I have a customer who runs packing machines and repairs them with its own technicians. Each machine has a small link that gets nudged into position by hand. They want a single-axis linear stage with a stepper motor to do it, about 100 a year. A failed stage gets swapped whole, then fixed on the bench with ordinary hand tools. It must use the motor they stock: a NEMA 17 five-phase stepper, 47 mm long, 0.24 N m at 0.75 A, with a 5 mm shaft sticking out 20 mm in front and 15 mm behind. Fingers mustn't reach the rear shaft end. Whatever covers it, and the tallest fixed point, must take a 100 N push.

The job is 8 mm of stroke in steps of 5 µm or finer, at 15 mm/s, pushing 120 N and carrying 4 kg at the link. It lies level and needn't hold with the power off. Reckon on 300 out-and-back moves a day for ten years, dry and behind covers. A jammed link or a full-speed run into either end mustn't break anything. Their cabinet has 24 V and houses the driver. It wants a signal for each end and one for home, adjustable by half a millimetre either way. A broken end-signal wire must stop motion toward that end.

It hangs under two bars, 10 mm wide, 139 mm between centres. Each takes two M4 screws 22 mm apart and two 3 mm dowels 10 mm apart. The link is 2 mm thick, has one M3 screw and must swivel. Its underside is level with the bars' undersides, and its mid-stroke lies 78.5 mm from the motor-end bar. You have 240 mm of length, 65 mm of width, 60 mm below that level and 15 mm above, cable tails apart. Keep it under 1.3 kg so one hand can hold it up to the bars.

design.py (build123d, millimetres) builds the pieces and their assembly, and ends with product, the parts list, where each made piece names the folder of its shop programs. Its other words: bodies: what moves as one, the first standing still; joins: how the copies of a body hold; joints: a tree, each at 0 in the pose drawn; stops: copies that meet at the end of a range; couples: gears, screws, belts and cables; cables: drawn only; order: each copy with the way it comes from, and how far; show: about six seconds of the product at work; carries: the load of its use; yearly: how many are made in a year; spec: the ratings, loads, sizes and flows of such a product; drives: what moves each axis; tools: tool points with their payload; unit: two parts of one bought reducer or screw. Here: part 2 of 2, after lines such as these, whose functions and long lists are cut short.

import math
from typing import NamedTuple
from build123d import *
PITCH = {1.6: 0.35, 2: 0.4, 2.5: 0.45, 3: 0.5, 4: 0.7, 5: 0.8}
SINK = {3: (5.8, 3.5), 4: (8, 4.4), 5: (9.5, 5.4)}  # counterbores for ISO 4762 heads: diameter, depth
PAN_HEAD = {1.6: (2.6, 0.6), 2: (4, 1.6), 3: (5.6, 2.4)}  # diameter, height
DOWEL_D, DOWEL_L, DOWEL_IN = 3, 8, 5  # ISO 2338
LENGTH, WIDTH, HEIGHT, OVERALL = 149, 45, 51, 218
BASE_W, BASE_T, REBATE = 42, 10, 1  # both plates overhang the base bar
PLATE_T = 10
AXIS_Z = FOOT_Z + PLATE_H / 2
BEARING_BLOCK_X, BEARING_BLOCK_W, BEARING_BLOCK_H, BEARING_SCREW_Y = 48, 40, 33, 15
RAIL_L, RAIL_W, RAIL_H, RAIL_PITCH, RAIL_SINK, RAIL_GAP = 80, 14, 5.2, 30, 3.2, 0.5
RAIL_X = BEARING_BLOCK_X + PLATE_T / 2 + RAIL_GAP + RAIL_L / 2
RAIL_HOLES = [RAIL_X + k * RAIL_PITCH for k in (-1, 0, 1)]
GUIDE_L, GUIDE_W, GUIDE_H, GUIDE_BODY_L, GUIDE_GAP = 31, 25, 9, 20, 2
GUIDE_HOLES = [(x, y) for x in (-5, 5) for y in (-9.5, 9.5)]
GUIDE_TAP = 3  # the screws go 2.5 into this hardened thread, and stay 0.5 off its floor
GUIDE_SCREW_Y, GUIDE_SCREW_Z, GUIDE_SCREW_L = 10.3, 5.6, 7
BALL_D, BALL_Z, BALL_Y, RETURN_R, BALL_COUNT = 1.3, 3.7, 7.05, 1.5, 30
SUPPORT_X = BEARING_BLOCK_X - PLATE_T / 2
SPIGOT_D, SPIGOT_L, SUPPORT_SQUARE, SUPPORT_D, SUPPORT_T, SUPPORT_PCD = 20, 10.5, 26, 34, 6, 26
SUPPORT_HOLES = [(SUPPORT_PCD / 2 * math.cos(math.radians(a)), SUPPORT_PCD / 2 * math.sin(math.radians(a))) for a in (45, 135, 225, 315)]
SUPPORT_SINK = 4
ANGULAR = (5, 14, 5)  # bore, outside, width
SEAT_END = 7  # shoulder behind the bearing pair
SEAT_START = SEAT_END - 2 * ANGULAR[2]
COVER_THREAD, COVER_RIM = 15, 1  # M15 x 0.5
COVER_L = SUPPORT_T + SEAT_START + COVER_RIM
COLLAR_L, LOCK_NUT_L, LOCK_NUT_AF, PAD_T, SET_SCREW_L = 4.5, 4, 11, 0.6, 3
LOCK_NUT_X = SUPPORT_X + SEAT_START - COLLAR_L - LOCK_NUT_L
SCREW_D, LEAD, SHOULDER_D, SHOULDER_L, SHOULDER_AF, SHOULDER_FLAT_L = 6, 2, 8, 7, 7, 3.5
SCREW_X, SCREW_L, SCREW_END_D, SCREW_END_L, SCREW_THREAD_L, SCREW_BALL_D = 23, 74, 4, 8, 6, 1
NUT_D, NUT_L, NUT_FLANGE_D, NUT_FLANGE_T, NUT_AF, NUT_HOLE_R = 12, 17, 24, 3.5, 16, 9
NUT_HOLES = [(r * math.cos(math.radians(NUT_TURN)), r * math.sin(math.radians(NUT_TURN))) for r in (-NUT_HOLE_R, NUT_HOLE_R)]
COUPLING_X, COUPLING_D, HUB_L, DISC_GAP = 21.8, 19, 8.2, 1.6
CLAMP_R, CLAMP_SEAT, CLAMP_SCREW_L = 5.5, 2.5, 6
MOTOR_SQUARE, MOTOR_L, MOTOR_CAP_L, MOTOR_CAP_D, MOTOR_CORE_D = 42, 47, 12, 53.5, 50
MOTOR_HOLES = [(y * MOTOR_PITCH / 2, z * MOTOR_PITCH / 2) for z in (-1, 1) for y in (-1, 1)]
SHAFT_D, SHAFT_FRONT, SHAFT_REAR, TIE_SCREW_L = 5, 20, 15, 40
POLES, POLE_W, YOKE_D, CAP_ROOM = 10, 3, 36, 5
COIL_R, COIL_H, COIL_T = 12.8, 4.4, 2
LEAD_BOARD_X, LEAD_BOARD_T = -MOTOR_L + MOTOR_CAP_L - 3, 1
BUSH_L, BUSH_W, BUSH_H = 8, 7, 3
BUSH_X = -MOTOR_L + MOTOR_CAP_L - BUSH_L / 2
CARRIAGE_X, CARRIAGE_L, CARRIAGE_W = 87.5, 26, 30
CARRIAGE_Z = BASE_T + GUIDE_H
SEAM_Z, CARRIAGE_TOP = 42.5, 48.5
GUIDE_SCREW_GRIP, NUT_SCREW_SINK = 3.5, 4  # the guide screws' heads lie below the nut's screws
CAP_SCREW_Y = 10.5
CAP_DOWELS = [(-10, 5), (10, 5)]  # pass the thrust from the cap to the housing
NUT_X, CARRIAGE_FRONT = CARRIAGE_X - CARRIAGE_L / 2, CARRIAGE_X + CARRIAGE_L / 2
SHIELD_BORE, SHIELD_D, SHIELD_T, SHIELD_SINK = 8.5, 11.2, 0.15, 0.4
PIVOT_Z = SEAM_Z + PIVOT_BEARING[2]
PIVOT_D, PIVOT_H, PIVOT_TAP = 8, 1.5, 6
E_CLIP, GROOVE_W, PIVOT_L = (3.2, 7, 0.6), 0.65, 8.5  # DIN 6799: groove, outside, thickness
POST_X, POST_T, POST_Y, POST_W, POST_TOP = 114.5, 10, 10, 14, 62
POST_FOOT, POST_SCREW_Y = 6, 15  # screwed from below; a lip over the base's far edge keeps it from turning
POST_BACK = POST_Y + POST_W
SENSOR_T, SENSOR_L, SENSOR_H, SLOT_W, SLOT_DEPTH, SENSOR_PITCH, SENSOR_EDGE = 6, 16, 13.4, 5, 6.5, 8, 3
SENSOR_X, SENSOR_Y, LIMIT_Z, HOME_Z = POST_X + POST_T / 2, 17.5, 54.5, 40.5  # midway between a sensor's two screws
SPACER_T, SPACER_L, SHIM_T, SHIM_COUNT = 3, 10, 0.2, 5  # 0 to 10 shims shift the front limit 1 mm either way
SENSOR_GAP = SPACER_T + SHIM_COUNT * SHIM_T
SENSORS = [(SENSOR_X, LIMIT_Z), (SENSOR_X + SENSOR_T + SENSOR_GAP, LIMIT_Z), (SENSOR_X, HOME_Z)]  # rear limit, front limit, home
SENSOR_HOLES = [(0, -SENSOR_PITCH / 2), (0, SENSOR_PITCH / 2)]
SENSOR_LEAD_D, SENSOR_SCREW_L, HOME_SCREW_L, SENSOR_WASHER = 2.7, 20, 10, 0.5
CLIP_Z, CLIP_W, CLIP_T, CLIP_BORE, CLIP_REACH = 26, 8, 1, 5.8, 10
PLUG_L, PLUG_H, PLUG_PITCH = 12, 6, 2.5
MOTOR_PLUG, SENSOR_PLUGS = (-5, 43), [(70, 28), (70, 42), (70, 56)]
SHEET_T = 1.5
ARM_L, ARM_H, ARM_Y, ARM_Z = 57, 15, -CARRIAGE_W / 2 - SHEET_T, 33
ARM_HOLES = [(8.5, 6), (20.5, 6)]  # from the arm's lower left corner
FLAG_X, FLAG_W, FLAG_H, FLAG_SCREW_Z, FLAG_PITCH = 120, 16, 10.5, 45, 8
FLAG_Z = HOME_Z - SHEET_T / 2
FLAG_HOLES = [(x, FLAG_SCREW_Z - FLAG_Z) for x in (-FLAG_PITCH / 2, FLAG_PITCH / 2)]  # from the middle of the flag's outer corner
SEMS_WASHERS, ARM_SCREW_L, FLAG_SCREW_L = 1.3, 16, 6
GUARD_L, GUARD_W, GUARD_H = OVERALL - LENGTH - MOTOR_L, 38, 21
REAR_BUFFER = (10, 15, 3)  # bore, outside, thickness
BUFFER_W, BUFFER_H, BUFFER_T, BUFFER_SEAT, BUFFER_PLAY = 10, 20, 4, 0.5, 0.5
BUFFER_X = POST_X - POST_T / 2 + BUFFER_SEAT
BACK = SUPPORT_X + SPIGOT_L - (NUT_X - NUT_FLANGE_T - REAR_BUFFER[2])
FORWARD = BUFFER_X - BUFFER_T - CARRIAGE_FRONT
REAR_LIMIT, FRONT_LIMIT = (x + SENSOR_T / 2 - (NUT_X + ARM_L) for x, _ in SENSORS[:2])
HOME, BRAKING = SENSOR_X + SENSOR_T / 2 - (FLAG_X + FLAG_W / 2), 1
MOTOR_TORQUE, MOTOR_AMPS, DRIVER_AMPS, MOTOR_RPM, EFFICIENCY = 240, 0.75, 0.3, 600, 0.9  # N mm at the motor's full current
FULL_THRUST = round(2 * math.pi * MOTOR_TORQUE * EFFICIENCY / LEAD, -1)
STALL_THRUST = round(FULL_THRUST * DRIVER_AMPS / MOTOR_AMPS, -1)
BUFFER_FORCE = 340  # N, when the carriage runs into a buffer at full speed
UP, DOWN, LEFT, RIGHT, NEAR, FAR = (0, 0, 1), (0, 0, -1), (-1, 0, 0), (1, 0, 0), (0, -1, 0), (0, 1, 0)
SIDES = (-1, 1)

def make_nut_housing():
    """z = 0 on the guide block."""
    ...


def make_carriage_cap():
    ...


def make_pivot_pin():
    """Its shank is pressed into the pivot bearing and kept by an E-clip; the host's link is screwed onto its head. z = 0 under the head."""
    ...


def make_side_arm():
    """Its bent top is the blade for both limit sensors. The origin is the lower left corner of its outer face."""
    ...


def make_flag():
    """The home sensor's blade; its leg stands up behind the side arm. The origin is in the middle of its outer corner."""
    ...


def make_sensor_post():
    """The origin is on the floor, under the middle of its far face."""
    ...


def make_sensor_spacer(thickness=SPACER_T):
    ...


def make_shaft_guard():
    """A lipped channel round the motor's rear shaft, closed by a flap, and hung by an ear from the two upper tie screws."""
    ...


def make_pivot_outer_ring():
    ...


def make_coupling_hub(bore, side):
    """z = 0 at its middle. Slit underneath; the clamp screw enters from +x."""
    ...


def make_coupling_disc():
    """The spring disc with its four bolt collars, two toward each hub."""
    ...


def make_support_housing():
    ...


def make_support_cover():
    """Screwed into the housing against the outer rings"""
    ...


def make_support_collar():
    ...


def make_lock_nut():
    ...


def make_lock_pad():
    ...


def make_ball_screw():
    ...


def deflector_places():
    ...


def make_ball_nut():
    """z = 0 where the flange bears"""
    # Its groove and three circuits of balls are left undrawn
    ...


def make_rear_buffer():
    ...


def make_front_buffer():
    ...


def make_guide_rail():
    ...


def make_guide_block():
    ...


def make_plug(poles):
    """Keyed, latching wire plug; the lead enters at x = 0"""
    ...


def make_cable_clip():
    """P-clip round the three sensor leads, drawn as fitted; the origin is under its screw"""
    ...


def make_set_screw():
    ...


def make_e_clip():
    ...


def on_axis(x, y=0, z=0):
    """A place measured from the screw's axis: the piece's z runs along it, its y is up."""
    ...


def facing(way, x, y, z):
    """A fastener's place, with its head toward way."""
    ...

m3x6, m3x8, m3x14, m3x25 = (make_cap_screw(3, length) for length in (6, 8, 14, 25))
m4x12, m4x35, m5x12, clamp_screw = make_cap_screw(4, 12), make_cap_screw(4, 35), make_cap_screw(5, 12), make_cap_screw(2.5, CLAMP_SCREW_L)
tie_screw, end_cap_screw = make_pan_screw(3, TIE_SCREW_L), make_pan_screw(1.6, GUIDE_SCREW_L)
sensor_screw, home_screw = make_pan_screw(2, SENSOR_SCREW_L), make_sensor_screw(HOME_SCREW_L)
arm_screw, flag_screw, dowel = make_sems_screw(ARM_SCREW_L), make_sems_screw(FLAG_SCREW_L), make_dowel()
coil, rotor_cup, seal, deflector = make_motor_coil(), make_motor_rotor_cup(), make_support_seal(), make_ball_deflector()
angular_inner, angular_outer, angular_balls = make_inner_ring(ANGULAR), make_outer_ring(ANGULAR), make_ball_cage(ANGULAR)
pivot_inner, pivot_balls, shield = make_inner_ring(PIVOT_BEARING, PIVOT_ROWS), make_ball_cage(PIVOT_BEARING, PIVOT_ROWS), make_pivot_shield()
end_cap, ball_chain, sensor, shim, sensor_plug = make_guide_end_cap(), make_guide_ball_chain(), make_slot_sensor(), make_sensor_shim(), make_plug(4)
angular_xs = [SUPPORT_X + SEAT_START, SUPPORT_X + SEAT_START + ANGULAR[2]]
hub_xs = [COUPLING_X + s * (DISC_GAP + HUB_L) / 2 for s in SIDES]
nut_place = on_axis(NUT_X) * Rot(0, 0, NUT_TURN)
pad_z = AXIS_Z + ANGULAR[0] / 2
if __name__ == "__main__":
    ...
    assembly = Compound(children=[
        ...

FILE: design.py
        Location((-MOTOR_L, 0, AXIS_Z)) * make_shaft_guard(),  # Shaft guard-1
        *[on_axis(PLATE_T, y, z) * m3x14 for y, z in MOTOR_HOLES],  # Screw M3x14

        on_axis(hub_xs[0]) * make_coupling_hub(SHAFT_D, -1),  # Coupling motor hub-1
        on_axis(hub_xs[1]) * make_coupling_hub(SCREW_END_D, 1),  # Coupling screw hub-1
        on_axis(COUPLING_X) * make_coupling_disc(),  # Coupling disc-1
        *[facing(FAR, x, CLAMP_SEAT, AXIS_Z - CLAMP_R) * clamp_screw for x in hub_xs],  # Clamp screw

        on_axis(SUPPORT_X) * make_support_housing(),  # Support housing-1
        on_axis(SUPPORT_X - SUPPORT_T - COVER_RIM) * make_support_cover(),  # Support cover-1
        *[on_axis(x) * angular_inner for x in angular_xs],  # Angular bearing inner ring
        *[on_axis(x) * angular_outer for x in angular_xs],  # Angular bearing outer ring
        *[on_axis(x) * angular_balls for x in angular_xs],  # Angular bearing balls
        facing(RIGHT, SUPPORT_X + SEAT_END + 0.5, 0, AXIS_Z) * seal,  # Support seal-1
        facing(LEFT, SUPPORT_X + SEAT_START - 0.5, 0, AXIS_Z) * seal,  # Support seal-2
        on_axis(LOCK_NUT_X + LOCK_NUT_L) * make_support_collar(),  # Support collar-1
        on_axis(LOCK_NUT_X) * make_lock_nut(),  # Lock nut-1
        Location((LOCK_NUT_X + LOCK_NUT_L / 2, 0, pad_z)) * make_lock_pad(),  # Lock pad-1
        Location((LOCK_NUT_X + LOCK_NUT_L / 2, 0, pad_z + PAD_T + SET_SCREW_L)) * make_set_screw(),  # Set screw-1
        *[facing(LEFT, SUPPORT_X - SUPPORT_T + SUPPORT_SINK, y, AXIS_Z + z) * m3x8 for y, z in SUPPORT_HOLES],  # Screw M3x8

        on_axis(SCREW_X) * make_ball_screw(),  # Ball screw-1
        nut_place * make_ball_nut(),  # Ball nut-1
        *[nut_place * place * deflector for place in deflector_places()],  # Ball deflector
        *[facing(RIGHT, CARRIAGE_FRONT - NUT_SCREW_SINK, y, AXIS_Z + z) * m3x25 for y, z in NUT_HOLES],  # Screw M3x25
        on_axis(NUT_X - NUT_FLANGE_T - REAR_BUFFER[2]) * make_rear_buffer(),  # Rear buffer-1

        Location((RAIL_X, 0, BASE_T)) * make_guide_rail(),  # Guide rail-1
        *[facing(UP, x, 0, BASE_T + RAIL_H - RAIL_SINK) * m3x8 for x in RAIL_HOLES],  # Screw M3x8
        Location((CARRIAGE_X, 0, BASE_T)) * make_guide_block(),  # Guide block-1
        *[Location((CARRIAGE_X + s * GUIDE_BODY_L / 2, 0, BASE_T), (0, 0, 90 - 90 * s)) * end_cap for s in SIDES],  # Guide end cap
        *[Location((CARRIAGE_X, s * (BALL_Y + RETURN_R), BASE_T + BALL_Z)) * ball_chain for s in SIDES],  # Guide ball chain
        *[facing((e, 0, 0), CARRIAGE_X + e * (GUIDE_L / 2 - PAN_HEAD[1.6][1]), s * GUIDE_SCREW_Y, BASE_T + GUIDE_SCREW_Z) * end_cap_screw for e in SIDES for s in SIDES],  # End cap screw

        Location((CARRIAGE_X, 0, CARRIAGE_Z)) * make_nut_housing(),  # Nut housing-1
        *[facing(UP, CARRIAGE_X + x, y, CARRIAGE_Z + GUIDE_SCREW_GRIP) * m3x6 for x, y in GUIDE_HOLES],  # Screw M3x6
        *[Location((CARRIAGE_X + x, y, SEAM_Z - DOWEL_IN)) * dowel for x, y in CAP_DOWELS],  # Dowel
        Location((CARRIAGE_X, 0, SEAM_Z)) * make_carriage_cap(),  # Carriage cap-1
        *[facing(UP, CARRIAGE_X, s * CAP_SCREW_Y, CARRIAGE_TOP - SINK[3][1]) * m3x8 for s in SIDES],  # Screw M3x8
        Location((CARRIAGE_X, 0, SEAM_Z)) * make_pivot_outer_ring(),  # Pivot bearing outer ring-1
        Location((CARRIAGE_X, 0, SEAM_Z)) * pivot_inner,  # Pivot bearing inner ring-1
        *[Location((CARRIAGE_X, 0, z)) * pivot_balls for z in (SEAM_Z, (SEAM_Z + PIVOT_Z) / 2)],  # Pivot bearing balls
        *[Location((CARRIAGE_X, 0, z)) * shield for z in (SEAM_Z + SHIELD_SINK - SHIELD_T, PIVOT_Z - SHIELD_SINK)],  # Pivot bearing shield
        Location((CARRIAGE_X, 0, PIVOT_Z)) * make_pivot_pin(),  # Pivot pin-1
        Location((CARRIAGE_X, 0, SEAM_Z - E_CLIP[2])) * make_e_clip(),  # E-clip-1
        Location((NUT_X, ARM_Y, ARM_Z)) * make_side_arm(),  # Side arm-1
        Location((FLAG_X, ARM_Y + SHEET_T, FLAG_Z)) * make_flag(),  # Flag-1
        *[facing(NEAR, NUT_X + x, ARM_Y, ARM_Z + z) * arm_screw for x, z in ARM_HOLES],  # Sems screw
        *[facing(NEAR, FLAG_X + x, ARM_Y, FLAG_Z + z) * flag_screw for x, z in FLAG_HOLES],  # Flag screw

        Location((POST_X, POST_BACK, 0)) * make_sensor_post(),  # Sensor post-1
        facing(DOWN, POST_X, POST_SCREW_Y, SINK[5][1]) * m5x12,  # Screw M5x12-1
        on_axis(BUFFER_X, POST_Y + BUFFER_W / 2) * make_front_buffer(),  # Front buffer-1
        *[on_axis(x, SENSOR_Y, z - AXIS_Z) * sensor for x, z in SENSORS],  # Slot sensor
        on_axis(SENSOR_X + SENSOR_T, SENSOR_Y, LIMIT_Z - AXIS_Z) * make_sensor_spacer(),  # Sensor spacer-1
        *[on_axis(SENSOR_X + SENSOR_T + SPACER_T + k * SHIM_T, SENSOR_Y, LIMIT_Z - AXIS_Z) * shim for k in range(SHIM_COUNT)],  # Sensor shim
        *[facing(RIGHT, SENSOR_X + 2 * SENSOR_T + SENSOR_GAP, SENSOR_Y, LIMIT_Z + z) * sensor_screw for _, z in SENSOR_HOLES],  # Sensor screw
        *[facing(RIGHT, SENSOR_X + SENSOR_T, SENSOR_Y, HOME_Z + z) * home_screw for _, z in SENSOR_HOLES],  # Home sensor screw
        Location((POST_X, POST_BACK, CLIP_Z)) * make_cable_clip(),  # Cable clip-1
        facing(FAR, POST_X, POST_BACK + 2 * CLIP_T, CLIP_Z) * m3x8,  # Screw M3x8-10
        Location((*MOTOR_PLUG, 0)) * make_plug(5),  # Motor plug-1
        *[Location((x, y, 0), (0, 0, 180)) * sensor_plug for x, y in SENSOR_PLUGS],  # Sensor plug
    ])


def copies(name, *numbers):
    return [f"{name}-{n}" for n in numbers]


def put(names, way=None, travel=40):
    return {"put": names, "from": way, "travel": travel} if way else {"put": names}


def thread(male, d, start, end, pitch=None):
    return {"male": male, "d": d, "pitch": pitch or PITCH[d], "from": start, "to": end}


def anodised(folder):
    return {"folder": folder, "material": "aluminium 6061-T6", "finish": "anodised aluminium"}


def stainless(folder, grade=304):
    return {"folder": folder, "material": f"stainless steel {grade}", "finish": "stainless steel"}


def part_of(unit, material, finish, grams, **more):
    return {"bought": unit, "material": material, "finish": finish, "grams": grams, **more}


MOTOR = "five-phase stepper motor NEMA 17, 42 x 47, double shaft, 24 V 0.75 A, 0.24 N m"
COUPLING = "clamping disc coupling 19 x 18, bores 5 and 4"
SUPPORT = "fixed support unit FK5"
BALL_SCREW = f"ball screw {SCREW_D} x {LEAD}, cut to {SCREW_L} with its end machined, with preloaded nut, flange tapped M3"
SWIVEL = "double-row angular contact ball bearing 30/5-2Z, 5 x 14 x 7"
GUIDE = "miniature linear guide 7W, rail 80, one block"

MOTOR_CASE = ["Motor front cap-1", "Motor stator-1", "Motor rear cap-1", *copies("Motor coil", *range(1, POLES + 1)),
              *copies("Motor bearing outer ring", 1, 2), *copies("Motor bearing balls", 1, 2), "Motor wave washer-1", "Motor lead board-1", "Motor grommet-1"]
MOTOR_ROTOR = ["Motor shaft-1", *copies("Motor rotor cup", 1, 2), "Motor magnet-1", *copies("Motor bearing inner ring", 1, 2)]
COUPLING_PARTS = ["Coupling motor hub-1", "Coupling disc-1", "Coupling screw hub-1"]
SUPPORT_RINGS = copies("Angular bearing inner ring", 1, 2)
NUT_PARTS = ["Ball nut-1", *copies("Ball deflector", 1, 2, 3)]
BLOCK_PARTS = ["Guide block-1", *copies("Guide end cap", 1, 2), *copies("Guide ball chain", 1, 2), *copies("End cap screw", 1, 2, 3, 4)]
SWIVEL_CASE = ["Pivot bearing outer ring-1", *copies("Pivot bearing balls", 1, 2), *copies("Pivot bearing shield", 1, 2)]

BUSH_TOP = AXIS_Z + MOTOR_SQUARE / 2 + BUSH_H
LEAD_BEND = 3 * SENSOR_LEAD_D
LEAD_LAY = [(240, 0), (120, SENSOR_LEAD_D), (0, 0)]  # each lead's angle in the clip, and how far it runs straight out of its sensor


def sensor_lead(sensor, lay, plug):
    """From the sensor's back round behind the post, and down through the clip to its plug"""
    (x, z), (angle, straight) = sensor, lay
    x, y, spread = x + SENSOR_T / 2, SENSOR_Y + SENSOR_EDGE, (CLIP_BORE - SENSOR_LEAD_D) / 2
    clip_x = POST_X - CLIP_REACH + spread * math.cos(math.radians(angle))
    clip_y = POST_BACK + CLIP_T + CLIP_BORE / 2 + spread * math.sin(math.radians(angle))
    return {"d": SENSOR_LEAD_D, "finish": "black rubber", "through": [
        ["frame", [x, y, z], FAR],
        ["frame", [x - LEAD_BEND - straight, y + LEAD_BEND + straight, z], LEFT],
        ["frame", [clip_x, clip_y, z - (x - LEAD_BEND - straight - clip_x)], DOWN],
        ["frame", [clip_x, clip_y, CLIP_Z - CLIP_W / 2], DOWN],
        ["frame", [*plug, PLUG_H / 2], LEFT]]}


product = {
    "name": "Single-axis ball-screw stage with stepper",
    "yearly": 100,
    "pieces": {
        "Base": anodised("base"),
        "Motor plate": anodised("motor_plate"),
        "End plate": anodised("end_plate"),
        "Bearing block": anodised("bearing_block"),
        "Nut housing": anodised("nut_housing"),
        "Carriage cap": anodised("carriage_cap"),
        "Sensor post": anodised("sensor_post"),
        "Sensor spacer": anodised("sensor_spacer"),
        "Sensor shim": stainless("sensor_shim"),
        "Pivot pin": stainless("pivot_pin", 303),
        "Side arm": stainless("side_arm"),
        "Flag": stainless("flag"),
        "Shaft guard": stainless("shaft_guard"),

        "Motor front cap": part_of(MOTOR, "aluminium", "#b9bac4 paint", 36, threads=[thread(False, 3, [x, y, 0], [x, y, MOTOR_CAP_L]) for x, y in MOTOR_HOLES]),
        "Motor stator": part_of(MOTOR, "electrical steel M400-50A", "#26282a paint", 145),
        "Motor rear cap": part_of(MOTOR, "aluminium", "#b9bac4 paint", 31),
        "Motor coil": part_of(MOTOR, "copper", "copper", 4),
        "Motor shaft": part_of(MOTOR, "stainless steel", "stainless steel", 17),
        "Motor rotor cup": part_of(MOTOR, "steel", "steel", 26),
        "Motor magnet": part_of(MOTOR, "steel", "blackened steel", 4),
        "Motor bearing inner ring": part_of(MOTOR, "steel", "steel", 1.5),
        "Motor bearing outer ring": part_of(MOTOR, "steel", "steel", 2.7),
        "Motor bearing balls": part_of(MOTOR, "steel", "steel", 1),
        "Motor wave washer": part_of(MOTOR, "spring steel", "blackened steel", 0.2),
        "Motor lead board": part_of(MOTOR, "FR4", "green plastic", 0.3),
        "Tie screw": {"bought": "stepper tie screw M3x40, pan head", "material": "steel", "finish": "zinc steel", "grams": 2.4, "threads": [thread(True, 3, [0, 0, 10 - TIE_SCREW_L], [0, 0, -TIE_SCREW_L])]},
        "Motor grommet": part_of(MOTOR, "rubber", "#8c2230 plastic", 0.3),
        "Coupling motor hub": part_of(COUPLING, "aluminium", "aluminium", 5.5, threads=[thread(False, 2.5, [-0.4, -CLAMP_R, 0], [CLAMP_SEAT - CLAMP_SCREW_L - 1, -CLAMP_R, 0])]),
        "Coupling screw hub": part_of(COUPLING, "aluminium", "aluminium", 5.5, threads=[thread(False, 2.5, [-0.4, -CLAMP_R, 0], [CLAMP_SEAT - CLAMP_SCREW_L - 1, -CLAMP_R, 0])]),
        "Coupling disc": part_of(COUPLING, "stainless steel", "steel", 0.8),
        "Support housing": part_of(SUPPORT, "steel", "blackened steel", 34, threads=[thread(False, COVER_THREAD, [0, 0, -SUPPORT_T], [0, 0, SEAT_START + 1], 0.5)]),
        "Support cover": part_of(SUPPORT, "steel", "blackened steel", 2.5, threads=[thread(True, COVER_THREAD, [0, 0, 0], [0, 0, COVER_L], 0.5)]),
        "Angular bearing inner ring": part_of(SUPPORT, "steel", "steel", 1.2),
        "Angular bearing outer ring": part_of(SUPPORT, "steel", "steel", 2.1),
        "Angular bearing balls": part_of(SUPPORT, "steel", "steel", 0.6),
        "Support seal": part_of(SUPPORT, "rubber NBR", "black rubber", 0.1),
        "Support collar": {"bought": "bearing spacer 5 x 8 x 4.5", "material": "steel", "finish": "blackened steel", "grams": 1},
        "Lock nut": {"bought": "bearing lock nut M5 x 0.5", "material": "steel", "finish": "blackened steel", "grams": 3,
                     "threads": [thread(False, 5, [0, 0, 0], [0, 0, LOCK_NUT_L], 0.5),
                                 thread(False, 2.5, [0, LOCK_NUT_AF / 2, LOCK_NUT_L / 2], [0, ANGULAR[0] / 2, LOCK_NUT_L / 2])]},
        "Lock pad": {"bought": "brass set piece 2 x 0.6", "material": "brass", "finish": "brass", "grams": 0.02},
        "Ball screw": part_of(BALL_SCREW, "hardened steel", "steel", 14, threads=[thread(True, 5, [0, 0, SCREW_END_L], [0, 0, SCREW_END_L + SCREW_THREAD_L], 0.5)]),
        "Ball nut": part_of(BALL_SCREW, "hardened steel", "steel", 16, threads=[thread(False, 3, [s * NUT_HOLE_R, 0, 0], [s * NUT_HOLE_R, 0, -NUT_FLANGE_T]) for s in SIDES]),
        "Ball deflector": part_of(BALL_SCREW, "brass", "brass", 0.2),
        "Pivot bearing outer ring": part_of(SWIVEL, "steel", "steel", 3),
        "Pivot bearing inner ring": part_of(SWIVEL, "steel", "steel", 1.5),
        "Pivot bearing balls": part_of(SWIVEL, "steel", "steel", 0.6),
        "Pivot bearing shield": part_of(SWIVEL, "steel", "steel", 0.05),
        "Rear buffer": {"bought": "self-adhesive urethane washer 15 x 10 x 3, 90 Shore A", "material": "urethane rubber", "finish": "black rubber", "grams": 0.35},
        "Front buffer": {"bought": "self-adhesive urethane pad 20 x 10 x 4, 90 Shore A", "material": "urethane rubber", "finish": "black rubber", "grams": 1},
        "Guide rail": part_of(GUIDE, "hardened stainless steel", "steel", 41),
        "Guide block": part_of(GUIDE, "hardened stainless steel", "stainless steel", 18, threads=[
            *[thread(False, 3, [x, y, GUIDE_H], [x, y, GUIDE_H - GUIDE_TAP]) for x, y in GUIDE_HOLES],
            *[thread(False, 1.6, [e * GUIDE_BODY_L / 2, s * GUIDE_SCREW_Y, GUIDE_SCREW_Z], [e * (GUIDE_BODY_L / 2 - 3), s * GUIDE_SCREW_Y, GUIDE_SCREW_Z]) for e in SIDES for s in SIDES]]),
        "Guide end cap": part_of(GUIDE, "acetal (POM)", "black plastic", 0.8),
        "Guide ball chain": part_of(GUIDE, "hardened stainless steel", "steel", 0.3),
        "End cap screw": part_of(GUIDE, "stainless steel", "stainless steel", 0.1, threads=[thread(True, 1.6, [0, 0, 0], [0, 0, -GUIDE_SCREW_L])]),

        "Slot sensor": {"bought": "slot photo sensor, 5 mm slot, 5 to 24 V 15 mA, NPN, with lead", "material": "PBT", "finish": "black plastic", "grams": 10},
        "Motor plug": {"bought": "keyed plug, 5 poles, 2.5 pitch, 3 A", "material": "PA6", "finish": "white plastic", "grams": 1.5},
        "Sensor plug": {"bought": "keyed plug, 4 poles, 2.5 pitch, 3 A", "material": "PA6", "finish": "white plastic", "grams": 1.2},
        "Cable clip": {"bought": "nylon P-clip for a 6 mm bundle", "material": "PA6", "finish": "black plastic", "grams": 0.2},

        "Screw M3x6": {"bought": "ISO4762 M3x6", "finish": "stainless steel"},
        "Screw M3x8": {"bought": "ISO4762 M3x8", "finish": "stainless steel"},
        "Screw M3x14": {"bought": "ISO4762 M3x14", "finish": "stainless steel"},
        "Screw M3x25": {"bought": "ISO4762 M3x25", "finish": "stainless steel"},
        "Screw M4x12": {"bought": "ISO4762 M4x12", "finish": "stainless steel"},
        "Screw M4x35": {"bought": "ISO4762 M4x35", "finish": "stainless steel"},
        "Screw M5x12": {"bought": "ISO4762 M5x12", "finish": "stainless steel"},
        "Clamp screw": {"bought": "ISO4762 M2.5x6", "finish": "blackened steel"},
        "Set screw": {"bought": "ISO4026 M2.5x3"},
        "Sems screw": {"bought": "socket cap sems screw M3x16 with captive spring and plain washers", "material": "stainless steel", "finish": "stainless steel", "grams": 1.5,
                       "threads": [thread(True, 3, [0, 0, 0], [0, 0, SEMS_WASHERS - ARM_SCREW_L])]},
        "Flag screw": {"bought": "socket cap sems screw M3x6 with captive spring and plain washers", "material": "stainless steel", "finish": "stainless steel", "grams": 1,
                       "threads": [thread(True, 3, [0, 0, 0], [0, 0, SEMS_WASHERS - FLAG_SCREW_L])]},
        "Sensor screw": {"bought": "cross-recessed pan head screw M2x20", "material": "stainless steel", "finish": "stainless steel", "grams": 0.6,
                         "threads": [thread(True, 2, [0, 0, 0], [0, 0, -SENSOR_SCREW_L])]},
        "Home sensor screw": {"bought": "socket cap sems screw M2x10 with captive washer", "material": "steel", "finish": "blackened steel", "grams": 0.4,
                              "threads": [thread(True, 2, [0, 0, 0], [0, 0, SENSOR_WASHER - HOME_SCREW_L])]},
        "E-clip": {"bought": "DIN6799 3.2"},
        "Dowel": {"bought": "ISO2338 3x8"},
    },
    "bodies": {
        "frame": ["Base-1"],
        "spindle": ["Ball screw-1", *MOTOR_ROTOR, *COUPLING_PARTS, *copies("Clamp screw", 1, 2), *SUPPORT_RINGS,
                    "Support collar-1", "Lock nut-1", "Lock pad-1", "Set screw-1"],
        "carriage": ["Nut housing-1", "Carriage cap-1", "Side arm-1", "Flag-1", "Rear buffer-1", *NUT_PARTS, *BLOCK_PARTS, *SWIVEL_CASE, *copies("Dowel", 7, 8),
                     *copies("Screw M3x6", 1, 2, 3, 4), *copies("Screw M3x8", 8, 9), *copies("Screw M3x25", 1, 2), *copies("Sems screw", 1, 2), *copies("Flag screw", 1, 2)],
        "pivot": ["Pivot pin-1", "Pivot bearing inner ring-1", "E-clip-1"],
    },
    "joins": [
        *[[pin, "Base-1", "press"] for pin in copies("Dowel", 1, 2)],
        *[[pin, "Bearing block-1", "press"] for pin in copies("Dowel", 3, 4)],
        ["Dowel-5", "Motor plate-1", "press"],
        ["Dowel-6", "End plate-1", "press"],
        *[[pin, "Nut housing-1", "press"] for pin in copies("Dowel", 7, 8)],
        ["Pivot bearing outer ring-1", "Carriage cap-1", "press"],
        ["Pivot pin-1", "Pivot bearing inner ring-1", "press"],
        ["Rear buffer-1", "Ball nut-1", "glue"],
        ["Front buffer-1", "Sensor post-1", "glue"],
        ["Coupling motor hub-1", "Motor shaft-1", "clamp"],
        ["Coupling screw hub-1", "Ball screw-1", "clamp"],
    ],
    "joints": [
        {"name": "travel", "type": "slide", "on": "frame", "moves": "carriage", "at": [CARRIAGE_X, 0, BASE_T + BALL_Z], "axis": RIGHT, "range": [BACK, FORWARD]},
        {"name": "spindle", "type": "hinge", "on": "frame", "moves": "spindle", "at": [BEARING_BLOCK_X, 0, AXIS_Z], "axis": RIGHT},
        {"name": "swivel", "type": "hinge", "on": "carriage", "moves": "pivot", "at": [CARRIAGE_X, 0, (SEAM_Z + PIVOT_Z) / 2], "axis": UP},  # turns freely with the host's link
    ],
    "stops": [
        {"joint": "travel", "at": BACK, "between": ["Rear buffer-1", "Support housing-1"]},
        {"joint": "travel", "at": FORWARD, "between": ["Nut housing-1", "Front buffer-1"]},
    ],
    "couples": [{"follows": "spindle", "drive": "travel", "ratio": -360 / LEAD, "between": ["Ball screw-1", "Ball nut-1"], "unit": True}],
    # At 0.3 A the motor stalls at 0.096 N m, which is 270 N on a lead of 2; half of it is taken to be left at 600 rpm.
    # A run into a buffer at full speed peaks at about 340 N and squeezes it 0.5; nut and support bear 1,200 N. The pivot bearing bears 440 N at the pin's head.
    # There is no brake: the stage works lying level. It is open-framed, and the host machine guards its pinch points.
    "drives": [{"joint": "travel", "by": ["Motor stator-1", "Motor rotor cup-1"], "rated": STALL_THRUST / 2, "peak": STALL_THRUST, "speed": LEAD * MOTOR_RPM / 60, "brake": False}],
    "tools": [{"on": "Pivot pin-1", "at": [CARRIAGE_X, 0, PIVOT_Z + PIVOT_H], "payload_kg": 4}],
    # Supply: one rail, 24 V DC, fused at 2 A, in the controller's cabinet, where the stop button cuts the driver's power.
    # Motor: five-phase constant-current driver in the cabinet, of the size that gives 0.35 A a phase at most (315 N), set to 0.3 A and sealed with lacquer;
    #   five 0.2 mm2 leads in the grey sleeve, 3 A plug.
    # Rear limit (Slot sensor-1, trips when the arm's blade leaves it), front limit (Slot sensor-2, trips when the blade enters it) and
    #   home (Slot sensor-3, on the flag's front edge): 24 V, 15 mA each, to three controller inputs. Each black lead carries 24 V, 0 V and both outputs;
    #   a limit is wired by the output that conducts within the stroke, so that it, or a broken core, stops the pulses in that direction.
    # The four plugs mate with the cabinet's harness. There is no brake, encoder or fan, and no cable moves.
    "cables": [
        *[{"d": 0.9, "finish": f"{colour} plastic", "through": [
            ["frame", [LEAD_BOARD_X - 0.45, 1.5 * k, AXIS_Z + COIL_R + 1], UP],
            ["frame", [BUSH_X, k, BUSH_TOP - 2 * BUSH_H], UP],
            ["frame", [BUSH_X, 0.9 * k, BUSH_TOP], UP]]}
          for k, colour in enumerate(("blue", "red", "orange", "green", "black"), -2)],
        {"d": 5, "finish": "#9a9598 plastic", "through": [
            ["frame", [BUSH_X, 0, BUSH_TOP], [0, 0.85, 0.5]],
            ["frame", [BUSH_X, 15, BUSH_TOP + 3], FAR],
            ["frame", [BUSH_X, 33, BUSH_TOP - 2], [0, 0.85, -0.5]],
            ["frame", [BUSH_X, 44, AXIS_Z + 3], DOWN],
            ["frame", [*MOTOR_PLUG, PLUG_H / 2], RIGHT]]},
        *[sensor_lead(*way) for way in zip(SENSORS, LEAD_LAY, SENSOR_PLUGS)],
    ],
    "order": [
        put(["Base-1"]),
        put(copies("Dowel", 1, 2), UP),
        put(["Guide rail-1"], UP),
        put(copies("Screw M3x8", 5, 6, 7), UP),
        put(BLOCK_PARTS, RIGHT, 90),  # it comes on its rail, and is only slid aside for the middle screw
        {"group": "housing", "steps": [put(["Nut housing-1"]), put(copies("Dowel", 7, 8), UP)]},
        put(["@housing"], UP),
        put(copies("Screw M3x6", 1, 2, 3, 4), UP),  # with the housing's lip pressed against the block
        put(["Ball screw-1", *NUT_PARTS], LEFT, 120),
        put(["Rear buffer-1"], LEFT, 80),
        {"group": "bearing block", "steps": [put(["Bearing block-1"]), put(copies("Dowel", 3, 4), DOWN)]},
        {"put": ["@bearing block"], "path": [[0, 0, 4], [-70, 0, 0]]},
        put(copies("Screw M4x35", 1, 2), UP, 50),  # with thread locker, and the block pressed toward the motor so that both dowels bear
        {"group": "support unit", "steps": [  # it comes whole, greased and preloaded; these steps are its maker's
            put(["Support housing-1"]),
            *[put([f"Angular bearing {part}-{n}" for part in ("inner ring", "balls", "outer ring")], LEFT) for n in (2, 1)],
            put(["Support cover-1"], LEFT),
            put(["Support seal-1"], RIGHT),
            put(["Support seal-2"], LEFT)]},
        put(["@support unit"], LEFT, 60),
        put(copies("Screw M3x8", 1, 2, 3, 4), LEFT, 60),
        put(["Support collar-1"], LEFT, 50),
        put(["Lock nut-1"], LEFT, 50),  # a spanner on the shoulder's flats holds the screw
        put(["Lock pad-1"], UP),
        put(["Set screw-1"], UP),
        # Tightened, with thread locker, while the carriage stands at the rear buffer, where the support centres the nut.
        # The driver comes straight along the rail, as post and end plate aren't there yet.
        put(copies("Screw M3x25", 1, 2), RIGHT, 80),
        put(COUPLING_PARTS, LEFT),
        {"group": "motor", "steps": [
            put([*MOTOR_CASE, *MOTOR_ROTOR]),
            put(copies("Tie screw", 1, 2), LEFT, 60),  # all four come in the motor; the upper two are drawn out for the guard
            put(["Shaft guard-1"], LEFT),
            put(copies("Tie screw", 3, 4), LEFT, 70),
            put(["Motor plate-1"], RIGHT),
            put(["Dowel-5"], DOWN),
            put(copies("Screw M3x14", 1, 2, 3, 4), RIGHT)]},
        put(["@motor"], LEFT),  # along the keyway, and held against the rebate's shoulder until its screws are tight
        put(copies("Screw M4x12", 1, 2), DOWN),
        # Keyway, dowels and pilots leave the shafts about 0.05 apart; they then spring with 20 N, which the motor's bearings allow.
        put(copies("Clamp screw", 1, 2), FAR),  # they come slack in the hubs, and are only tightened here
        {"group": "cap", "steps": [
            put(["Carriage cap-1"]),
            put([*SWIVEL_CASE, "Pivot bearing inner ring-1"], UP),
            put(["Pivot pin-1"], UP),
            put(["E-clip-1"], LEFT)]},
        put(["@cap"], UP),
        put(copies("Screw M3x8", 8, 9), UP),
        {"group": "sensors", "steps": [
            put(["Sensor post-1"]),
            put(["Front buffer-1"], LEFT),
            put(["Slot sensor-3"], RIGHT),
            put(copies("Home sensor screw", 1, 2), RIGHT),
            put(["Slot sensor-1"], RIGHT),
            put(["Sensor spacer-1"], RIGHT),
            *[put([shim], RIGHT) for shim in copies("Sensor shim", *range(1, SHIM_COUNT + 1))],
            put(["Slot sensor-2"], RIGHT),
            put(copies("Sensor screw", 1, 2), RIGHT)]},
        put(["@sensors"], FAR),
        put(["Screw M5x12-1"], DOWN),
        {"group": "end plate", "steps": [put(["End plate-1"]), put(["Dowel-6"], DOWN)]},
        put(["@end plate"], UP, 70),
        put(copies("Screw M4x12", 3, 4), DOWN),
        {"group": "flag", "steps": [put(["Flag-1"]), put(["Side arm-1"], NEAR), put(copies("Flag screw", 1, 2), NEAR)]},
        put(["@flag"], NEAR),
        put(copies("Sems screw", 1, 2), NEAR),
        put(["Cable clip-1"], FAR),
        put(["Screw M3x8-10"], FAR),
        put(["Motor plug-1", *copies("Sensor plug", 1, 2, 3)], UP, 70),
    ],
    "show": [
        {"move": {"travel": REAR_LIMIT - BRAKING, "swivel": -20}, "seconds": 1.3},
        {"move": {"travel": FRONT_LIMIT + BRAKING, "swivel": 4}, "seconds": 1.5},
        {"move": {"travel": REAR_LIMIT, "swivel": -18}, "seconds": 1.4},
        {"move": {"travel": HOME, "swivel": -11}, "seconds": 1},
        {"move": {"travel": 0, "swivel": 0}, "seconds": 1},
    ],
    "carries": [{"on": ["Pivot pin-1"], "newtons": 40}],
    "spec": {
        "grams": 1100,
        "size": [OVERALL, None, POST_TOP],
        "volts": 24,
        "mates": [["Motor plate-1", "NEMA 17"]],
        "loads": [{"on": "Pivot pin-1", "newtons": FULL_THRUST, "way": LEFT, "at": [CARRIAGE_X, 0, PIVOT_Z]},
                  {"on": "Bearing block-1", "newtons": BUFFER_FORCE, "way": LEFT, "at": [BEARING_BLOCK_X, 0, AXIS_Z]},
                  {"on": "Sensor post-1", "newtons": BUFFER_FORCE, "way": RIGHT, "at": [BUFFER_X, (POST_Y + CARRIAGE_W / 2) / 2, AXIS_Z]},
                  {"on": "Sensor post-1", "newtons": 100, "way": FAR, "at": [POST_X, POST_Y, POST_TOP - 2]},  # a hand
                  {"on": "Shaft guard-1", "newtons": 100, "way": DOWN, "at": [-MOTOR_L - GUARD_L / 2, 0, AXIS_Z + GUARD_H / 2]}],
    },
}
